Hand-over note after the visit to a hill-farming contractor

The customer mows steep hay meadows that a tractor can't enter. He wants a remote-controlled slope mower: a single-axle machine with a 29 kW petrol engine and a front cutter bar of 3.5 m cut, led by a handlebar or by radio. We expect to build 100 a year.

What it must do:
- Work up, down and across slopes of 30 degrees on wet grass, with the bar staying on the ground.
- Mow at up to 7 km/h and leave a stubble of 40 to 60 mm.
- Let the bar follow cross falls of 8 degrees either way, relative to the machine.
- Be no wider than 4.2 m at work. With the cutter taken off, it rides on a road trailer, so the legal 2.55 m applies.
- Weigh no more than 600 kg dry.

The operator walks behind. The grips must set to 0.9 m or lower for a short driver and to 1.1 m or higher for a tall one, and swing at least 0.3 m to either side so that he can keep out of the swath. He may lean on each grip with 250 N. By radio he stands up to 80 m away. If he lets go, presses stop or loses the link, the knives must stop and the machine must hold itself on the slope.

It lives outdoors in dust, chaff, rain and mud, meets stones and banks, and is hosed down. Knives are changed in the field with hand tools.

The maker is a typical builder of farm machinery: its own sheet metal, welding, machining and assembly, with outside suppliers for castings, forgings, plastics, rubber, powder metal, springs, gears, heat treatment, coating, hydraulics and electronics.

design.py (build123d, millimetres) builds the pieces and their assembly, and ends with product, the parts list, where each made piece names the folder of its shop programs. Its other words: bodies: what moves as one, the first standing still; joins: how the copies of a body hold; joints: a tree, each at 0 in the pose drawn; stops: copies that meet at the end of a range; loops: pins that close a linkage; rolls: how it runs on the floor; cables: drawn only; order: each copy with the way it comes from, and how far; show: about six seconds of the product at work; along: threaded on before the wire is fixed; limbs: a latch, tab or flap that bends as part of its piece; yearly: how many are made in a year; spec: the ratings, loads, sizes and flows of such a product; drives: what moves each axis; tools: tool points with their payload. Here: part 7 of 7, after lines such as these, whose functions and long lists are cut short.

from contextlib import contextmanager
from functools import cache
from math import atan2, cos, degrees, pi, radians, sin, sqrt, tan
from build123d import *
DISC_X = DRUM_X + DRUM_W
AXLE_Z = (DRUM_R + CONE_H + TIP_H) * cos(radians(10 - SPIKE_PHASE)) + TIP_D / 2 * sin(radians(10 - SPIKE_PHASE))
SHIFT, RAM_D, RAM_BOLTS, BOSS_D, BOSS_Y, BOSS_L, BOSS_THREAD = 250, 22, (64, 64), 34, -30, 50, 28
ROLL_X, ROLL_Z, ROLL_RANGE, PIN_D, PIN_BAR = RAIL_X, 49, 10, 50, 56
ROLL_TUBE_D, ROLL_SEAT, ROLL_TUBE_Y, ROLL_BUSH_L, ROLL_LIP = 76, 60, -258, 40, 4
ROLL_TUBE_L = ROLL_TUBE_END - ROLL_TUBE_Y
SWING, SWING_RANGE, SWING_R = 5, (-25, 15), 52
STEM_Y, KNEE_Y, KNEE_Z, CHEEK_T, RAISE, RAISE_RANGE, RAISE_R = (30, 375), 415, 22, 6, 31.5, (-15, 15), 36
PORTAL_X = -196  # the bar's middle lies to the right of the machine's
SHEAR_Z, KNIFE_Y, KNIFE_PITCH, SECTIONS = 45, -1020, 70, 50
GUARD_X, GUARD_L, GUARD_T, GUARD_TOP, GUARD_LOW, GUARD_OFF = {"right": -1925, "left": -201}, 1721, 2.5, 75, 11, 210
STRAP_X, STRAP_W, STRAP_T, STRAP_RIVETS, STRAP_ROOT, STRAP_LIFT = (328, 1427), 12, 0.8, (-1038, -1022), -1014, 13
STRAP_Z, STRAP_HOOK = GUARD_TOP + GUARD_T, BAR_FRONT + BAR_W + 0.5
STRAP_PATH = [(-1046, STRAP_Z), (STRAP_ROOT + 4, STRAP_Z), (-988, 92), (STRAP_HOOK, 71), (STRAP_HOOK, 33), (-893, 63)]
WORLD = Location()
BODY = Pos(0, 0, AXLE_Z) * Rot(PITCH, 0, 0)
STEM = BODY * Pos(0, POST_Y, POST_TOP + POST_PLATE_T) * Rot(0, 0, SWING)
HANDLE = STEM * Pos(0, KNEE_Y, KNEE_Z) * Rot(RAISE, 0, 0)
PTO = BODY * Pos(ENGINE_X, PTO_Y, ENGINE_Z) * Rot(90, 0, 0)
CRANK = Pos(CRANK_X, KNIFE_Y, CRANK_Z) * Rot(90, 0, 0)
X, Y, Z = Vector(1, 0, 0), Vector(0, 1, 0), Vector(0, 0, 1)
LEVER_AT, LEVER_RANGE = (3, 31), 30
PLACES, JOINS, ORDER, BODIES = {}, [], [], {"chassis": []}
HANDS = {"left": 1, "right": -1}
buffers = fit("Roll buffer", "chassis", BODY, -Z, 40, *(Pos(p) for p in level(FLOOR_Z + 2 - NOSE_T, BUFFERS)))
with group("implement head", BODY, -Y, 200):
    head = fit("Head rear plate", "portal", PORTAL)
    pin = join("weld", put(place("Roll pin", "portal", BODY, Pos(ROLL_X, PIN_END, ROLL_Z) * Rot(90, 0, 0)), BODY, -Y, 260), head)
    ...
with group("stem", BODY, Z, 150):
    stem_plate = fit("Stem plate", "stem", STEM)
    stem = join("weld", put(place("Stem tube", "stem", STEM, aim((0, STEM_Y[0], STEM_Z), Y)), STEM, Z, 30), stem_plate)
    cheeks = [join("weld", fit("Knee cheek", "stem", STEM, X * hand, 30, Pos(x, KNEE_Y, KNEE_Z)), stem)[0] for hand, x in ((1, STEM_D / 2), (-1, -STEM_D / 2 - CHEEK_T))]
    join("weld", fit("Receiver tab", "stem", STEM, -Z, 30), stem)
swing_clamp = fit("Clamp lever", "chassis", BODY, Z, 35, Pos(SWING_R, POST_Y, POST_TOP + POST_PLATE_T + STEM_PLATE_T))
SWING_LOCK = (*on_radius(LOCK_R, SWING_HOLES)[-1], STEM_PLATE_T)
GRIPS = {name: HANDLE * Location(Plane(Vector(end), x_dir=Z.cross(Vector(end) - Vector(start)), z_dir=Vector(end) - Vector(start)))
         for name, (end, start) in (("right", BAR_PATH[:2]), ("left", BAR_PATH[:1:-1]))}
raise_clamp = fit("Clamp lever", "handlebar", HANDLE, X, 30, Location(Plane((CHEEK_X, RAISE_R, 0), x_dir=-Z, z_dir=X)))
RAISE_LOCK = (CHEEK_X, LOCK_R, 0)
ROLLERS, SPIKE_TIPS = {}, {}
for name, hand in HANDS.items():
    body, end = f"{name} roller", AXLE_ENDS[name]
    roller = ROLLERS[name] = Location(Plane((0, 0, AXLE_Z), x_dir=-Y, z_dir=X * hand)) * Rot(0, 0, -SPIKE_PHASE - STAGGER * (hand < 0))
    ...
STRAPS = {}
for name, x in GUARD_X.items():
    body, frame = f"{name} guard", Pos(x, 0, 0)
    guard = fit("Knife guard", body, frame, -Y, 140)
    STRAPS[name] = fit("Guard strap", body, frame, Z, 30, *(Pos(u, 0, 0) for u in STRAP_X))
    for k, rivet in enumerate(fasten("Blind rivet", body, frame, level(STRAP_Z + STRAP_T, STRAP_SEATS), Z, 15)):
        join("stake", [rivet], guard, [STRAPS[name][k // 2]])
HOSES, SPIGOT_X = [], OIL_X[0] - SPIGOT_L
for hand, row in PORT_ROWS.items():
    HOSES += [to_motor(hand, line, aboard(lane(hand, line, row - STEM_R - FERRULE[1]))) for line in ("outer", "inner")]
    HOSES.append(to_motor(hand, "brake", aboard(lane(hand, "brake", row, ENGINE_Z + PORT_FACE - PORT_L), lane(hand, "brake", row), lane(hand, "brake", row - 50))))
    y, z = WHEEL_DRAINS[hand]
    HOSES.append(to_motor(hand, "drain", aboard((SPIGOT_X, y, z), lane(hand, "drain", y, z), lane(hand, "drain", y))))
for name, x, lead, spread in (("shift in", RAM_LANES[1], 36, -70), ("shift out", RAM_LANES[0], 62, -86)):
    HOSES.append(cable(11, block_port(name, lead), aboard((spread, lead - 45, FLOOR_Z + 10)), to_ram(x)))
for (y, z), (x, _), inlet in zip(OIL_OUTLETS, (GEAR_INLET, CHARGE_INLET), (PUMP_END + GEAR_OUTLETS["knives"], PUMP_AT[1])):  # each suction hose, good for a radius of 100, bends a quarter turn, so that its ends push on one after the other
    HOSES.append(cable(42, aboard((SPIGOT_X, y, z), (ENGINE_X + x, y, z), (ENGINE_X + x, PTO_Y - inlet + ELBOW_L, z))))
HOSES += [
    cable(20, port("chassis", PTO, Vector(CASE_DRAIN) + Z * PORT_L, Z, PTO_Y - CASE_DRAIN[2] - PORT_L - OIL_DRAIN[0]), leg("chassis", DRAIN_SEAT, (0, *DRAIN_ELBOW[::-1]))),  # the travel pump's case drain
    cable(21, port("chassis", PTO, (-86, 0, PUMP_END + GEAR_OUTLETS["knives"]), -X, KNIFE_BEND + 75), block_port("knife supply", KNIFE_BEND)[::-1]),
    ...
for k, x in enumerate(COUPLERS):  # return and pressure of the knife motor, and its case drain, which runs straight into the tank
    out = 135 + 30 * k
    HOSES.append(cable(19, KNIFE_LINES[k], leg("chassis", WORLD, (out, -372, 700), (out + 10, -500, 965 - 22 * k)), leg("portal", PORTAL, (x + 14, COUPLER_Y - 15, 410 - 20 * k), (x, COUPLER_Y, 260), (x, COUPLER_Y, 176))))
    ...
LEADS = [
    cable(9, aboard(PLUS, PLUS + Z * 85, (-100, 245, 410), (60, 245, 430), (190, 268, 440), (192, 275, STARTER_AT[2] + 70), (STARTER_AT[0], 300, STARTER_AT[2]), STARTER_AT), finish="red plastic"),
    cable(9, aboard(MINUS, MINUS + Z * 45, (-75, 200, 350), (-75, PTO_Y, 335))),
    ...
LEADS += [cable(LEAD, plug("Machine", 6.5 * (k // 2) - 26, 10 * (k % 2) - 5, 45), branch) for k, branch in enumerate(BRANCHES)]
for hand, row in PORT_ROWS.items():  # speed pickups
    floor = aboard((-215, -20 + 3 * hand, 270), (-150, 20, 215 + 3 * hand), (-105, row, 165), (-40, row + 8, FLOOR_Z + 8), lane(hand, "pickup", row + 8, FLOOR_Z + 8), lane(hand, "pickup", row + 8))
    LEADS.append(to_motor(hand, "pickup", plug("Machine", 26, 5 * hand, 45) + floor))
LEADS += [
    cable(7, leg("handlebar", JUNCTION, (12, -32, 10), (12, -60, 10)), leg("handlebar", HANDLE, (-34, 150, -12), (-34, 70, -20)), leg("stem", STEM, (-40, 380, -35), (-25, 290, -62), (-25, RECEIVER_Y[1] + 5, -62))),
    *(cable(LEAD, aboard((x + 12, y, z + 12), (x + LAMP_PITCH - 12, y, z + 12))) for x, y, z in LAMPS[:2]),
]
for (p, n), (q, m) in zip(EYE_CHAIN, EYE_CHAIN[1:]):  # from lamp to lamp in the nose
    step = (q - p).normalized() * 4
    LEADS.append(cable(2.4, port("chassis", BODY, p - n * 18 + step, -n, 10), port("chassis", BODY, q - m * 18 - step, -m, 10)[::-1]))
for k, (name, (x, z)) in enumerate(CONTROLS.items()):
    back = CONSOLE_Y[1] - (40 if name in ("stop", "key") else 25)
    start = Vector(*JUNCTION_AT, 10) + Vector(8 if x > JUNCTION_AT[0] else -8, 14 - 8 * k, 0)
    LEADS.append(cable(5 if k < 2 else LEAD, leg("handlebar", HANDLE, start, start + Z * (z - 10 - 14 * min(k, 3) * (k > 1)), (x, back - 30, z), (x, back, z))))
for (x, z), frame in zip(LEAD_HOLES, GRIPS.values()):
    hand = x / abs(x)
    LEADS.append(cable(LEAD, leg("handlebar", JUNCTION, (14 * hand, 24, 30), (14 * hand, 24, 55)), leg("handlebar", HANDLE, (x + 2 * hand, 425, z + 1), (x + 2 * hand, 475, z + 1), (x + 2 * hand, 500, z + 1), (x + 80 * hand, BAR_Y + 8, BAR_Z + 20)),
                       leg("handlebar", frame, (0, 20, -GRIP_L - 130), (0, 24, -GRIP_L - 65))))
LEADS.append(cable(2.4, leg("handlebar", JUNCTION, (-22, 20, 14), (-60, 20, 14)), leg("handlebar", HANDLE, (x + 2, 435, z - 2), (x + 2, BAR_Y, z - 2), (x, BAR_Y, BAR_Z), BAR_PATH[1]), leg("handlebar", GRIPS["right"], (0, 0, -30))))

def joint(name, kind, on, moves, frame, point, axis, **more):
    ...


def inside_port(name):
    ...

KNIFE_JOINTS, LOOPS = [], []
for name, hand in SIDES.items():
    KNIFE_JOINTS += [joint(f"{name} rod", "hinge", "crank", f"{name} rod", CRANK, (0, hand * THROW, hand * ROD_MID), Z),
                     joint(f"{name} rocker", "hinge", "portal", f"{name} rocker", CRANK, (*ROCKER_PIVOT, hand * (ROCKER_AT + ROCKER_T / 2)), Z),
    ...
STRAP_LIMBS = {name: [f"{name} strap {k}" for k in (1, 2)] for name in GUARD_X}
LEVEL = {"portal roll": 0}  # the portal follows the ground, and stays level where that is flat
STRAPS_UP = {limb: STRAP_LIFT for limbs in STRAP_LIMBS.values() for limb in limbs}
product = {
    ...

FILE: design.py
    "joints": [
        joint("axle shift", "slide", "chassis", "axle", BODY, (0, 0, 0), Y, range=[0, SHIFT]),
        *(joint(f"{name} roller", "hinge", "axle", f"{name} roller", WORLD, (hand * DISC_X, 0, AXLE_Z), X) for name, hand in HANDS.items()),
        joint("engine", "hinge", "chassis", "engine shaft", PTO, (0, 0, 0), Z),
        joint("portal roll", "hinge", "chassis", "portal", BODY, (ROLL_X, ROLL_TUBE_Y + ROLL_TUBE_L / 2, ROLL_Z), Y, range=[-ROLL_RANGE, ROLL_RANGE], holds_by="load"),
        joint("crank", "hinge", "portal", "crank", CRANK, (0, 0, 0), Z, after=LEVEL),
        *KNIFE_JOINTS,
        *(joint(f"{name} guard", "slide", "portal", f"{name} guard", WORLD, (x + GUARD_L / 2, KNIFE_Y, SHEAR_Z), -Y, range=[0, GUARD_OFF], loose=True, after=dict.fromkeys(STRAP_LIMBS[name], STRAP_LIFT))
          for name, x in GUARD_X.items()),
        # The pins carry the hands' force; the clamps hold the handlebar's own weight while a pin is out, and take up its play.
        joint("swing pin", "slide", "stem", "swing pin", STEM, SWING_LOCK, Z, range=[0, 45], loose=True),
        joint("height pin", "slide", "handlebar", "height pin", HANDLE, RAISE_LOCK, X, range=[0, 75], loose=True),
        joint("handlebar swing", "hinge", "chassis", "stem", STEM, (0, 0, 0), Z, range=list(SWING_RANGE), holds_by=swing_clamp + stem_plate),
        joint("handlebar height", "hinge", "stem", "handlebar", HANDLE, (0, 0, 0), X, range=list(RAISE_RANGE), holds_by=raise_clamp + cheeks[:1]),
        joint("hold lever", "hinge", "handlebar", "hold lever", GRIPS["right"], (0, *LEVER_AT), -X, range=[0, LEVER_RANGE], holds_by="hand"),
    ],
    "loops": LOOPS,
    "limbs": [{"name": limb, "of": strap, "box": [[-STRAP_W, STRAP_ROOT, 0], [STRAP_W, STRAP_PATH[-1][0] + 5, 2 * GUARD_TOP]], "at": [0, STRAP_ROOT, STRAP_Z + STRAP_T], "axis": [1, 0, 0], "range": [0, STRAP_LIFT]}
              for name in GUARD_X for limb, strap in zip(STRAP_LIMBS[name], STRAPS[name])],
    "stops": [
        *({"joint": "axle shift", "at": end, "between": ["Shift ram-1", "Shift cylinder-1"]} for end in (0, SHIFT)),
        *({"joint": "portal roll", "at": end, "between": stop_plate + [buffer]} for end, buffer in zip((ROLL_RANGE, -ROLL_RANGE), buffers)),
        *({"joint": "handlebar swing", "at": end, "between": swing_clamp + stem_plate} for end in SWING_RANGE),
        *({"joint": "handlebar height", "at": end, "between": raise_clamp + cheeks[:1]} for end in RAISE_RANGE),
    ],
    "rolls": {"along": [0, -1, 0], "wheels": [[f"{name} roller", *SPIKE_TIPS[name]] for name in HANDS]},
    # Rollers: 315 cm3 at 180 bar, 88 % efficient, 19 l/min for 8 km/h. Knives: 30 cm3 at 180 bar, 36 l/min. Shift: 877 mm2 in and 1257 mm2 out, at the 100 bar of its own relief valve.
    # The shift cylinder has no brake, but a load-holding valve that does the same
    "drives": [
        *({"joint": f"{name} roller", "by": [f"Wheel motor-{k}", f"Wheel motor shaft-{k}"], "rated": 790, "peak": 1000, "speed": 360, "brake": True} for k, name in enumerate(HANDS, 1)),
        {"joint": "axle shift", "by": ["Shift cylinder-1", "Shift ram-1"], "rated": 8000, "peak": 8700, "speed": 40, "brake": True},
        {"joint": "crank", "by": ["Knife motor-1", "Knife motor shaft-1"], "rated": 76, "peak": 88, "speed": 7200},
    ],
    "tools": [{"on": "Bar back-1", "at": [PORTAL_X, KNIFE_Y, SHEAR_Z], "payload_kg": 0}],  # it carries nothing but its bar
    # Oil: tank, charge pump and travel pump; two closed loops to the wheel motors; charge pressure through the pump's brake valve to both brakes.
    # Tank and gear pump; 3 l/min at 100 bar through the shift valve, the rest to the knife motor or through the bypass; back through cooler and filter.
    # The case drains of travel pump, knife motor and both wheel motors each run straight to the tank, so the brakes open against no pressure.
    # Rails, all 12 V from the 30 Ah battery and the engine's 50 A alternator:
    #   starter, 150 A while cranking: its own 16 mm2 pair to the starter and the crankcase
    #   solenoid, 30 A (40 A fuse), and injection, 8 A (15 A fuse): from the battery through the two relays of the relay box; only their coils hang on the board
    #   main, 25 A fuse, 4 mm2 pair to the power plug J1
    #   key, 2 A fuse, through the key switch: relay coils, receiver, and a switching regulator, 5 V 0.3 A, for processor, potentiometers and sensors
    #   auxiliary, through relay K4, dead with the key out: fan 7 A (10 A fuse, 1.5 mm2, driver Q10, on J1); work lamps 2.5 A (4 A fuse) and nose lamps (1 A fuse), driver Q9, on J2
    #   ignition, 10 A fuse, through K3, for the engine relay's coil (1 A fuse). K3 hangs on key, stop button and, with the selector on radio, the receiver's stop contact.
    #   safe, 6 A at most, from there through K1 and K2, for all valve coils and pump solenoids. K1 hangs on the hold-to-run switch, or on the receiver's
    #   operator contact, which drops when the link is lost; K2 stays in only while the processor keeps pulsing.
    # Stop and hold-to-run each have a second channel: their second contacts lie in the return of K2's coil, and the stop's also in that of the engine relay.
    # The processor reads all four contacts and the rail behind each relay. If they disagree it drops K2 and allows no start; it can close neither K1 nor K3.
    # Drivers, 1 A each, on the machine's plug J2: Q1 bypass, Q2 and Q3 axle shift, Q4 knives, Q5 to Q8 pump solenoids, Q11 brake release, Q13 start relay.
    # Without current the pumps centre, the bypass opens, the knives stop and springs close the brakes.
    # J2 also takes both speed pickups, the cylinder's position sensor, the inclinometer and the oil sensor, and gives the governor the throttle knob's speed,
    # 1400 to 3600 rpm (knives 430 to 1200); the engine starts, and the knives come in, at idle. On a climb the controller
    # runs the axle back, and stops the drive before the bar lifts. The harness on J3 ends in the console's junction block,
    # with leads to key, stop button, throttle knob, the three toggles, both pods, the hold-to-run switch and the receiver.
    "cables": HOSES + LEADS,
    "order": ORDER,
    "show": [
        {"move": {**STRAPS_UP, "swing pin": 45, "height pin": 75}, "seconds": 0.4},
        {"move": {"left guard": GUARD_OFF, "right guard": GUARD_OFF, "handlebar swing": -25, "handlebar height": 15}, "seconds": 0.8},
        {"move": {"handlebar swing": 0, "handlebar height": 0}, "seconds": 0.6},
        {"move": {"swing pin": 0, "height pin": 0}, "seconds": 0.4},
        {"move": {**LEVEL, "roll": 800, "axle shift": SHIFT, "crank": 1800, "engine": 2160}, "seconds": 2, "steady": True},
        {"move": {**LEVEL, "roll": 1600, "axle shift": 0, "crank": 3600, "engine": 4320}, "seconds": 2, "steady": True},
    ],
    "spec": {"grams": 490000, "volts": 12, "loads": [
        *({"on": f"Grip-{k}", "newtons": 250, "way": [0, 0, -1]} for k in (1, 2)),
        *({"joint": f"{name} roller", "newton_metres": 1000} for name in HANDS),
        {"joint": "crank", "newton_metres": 88},
        {"joint": "axle shift", "newtons": 12600},
    ], "flows": [
        {"of": "oil", "bar": 10, "bore": 8, "in": inside_port("knife return"), "out": inside_port("cooler")},
    ]},
}
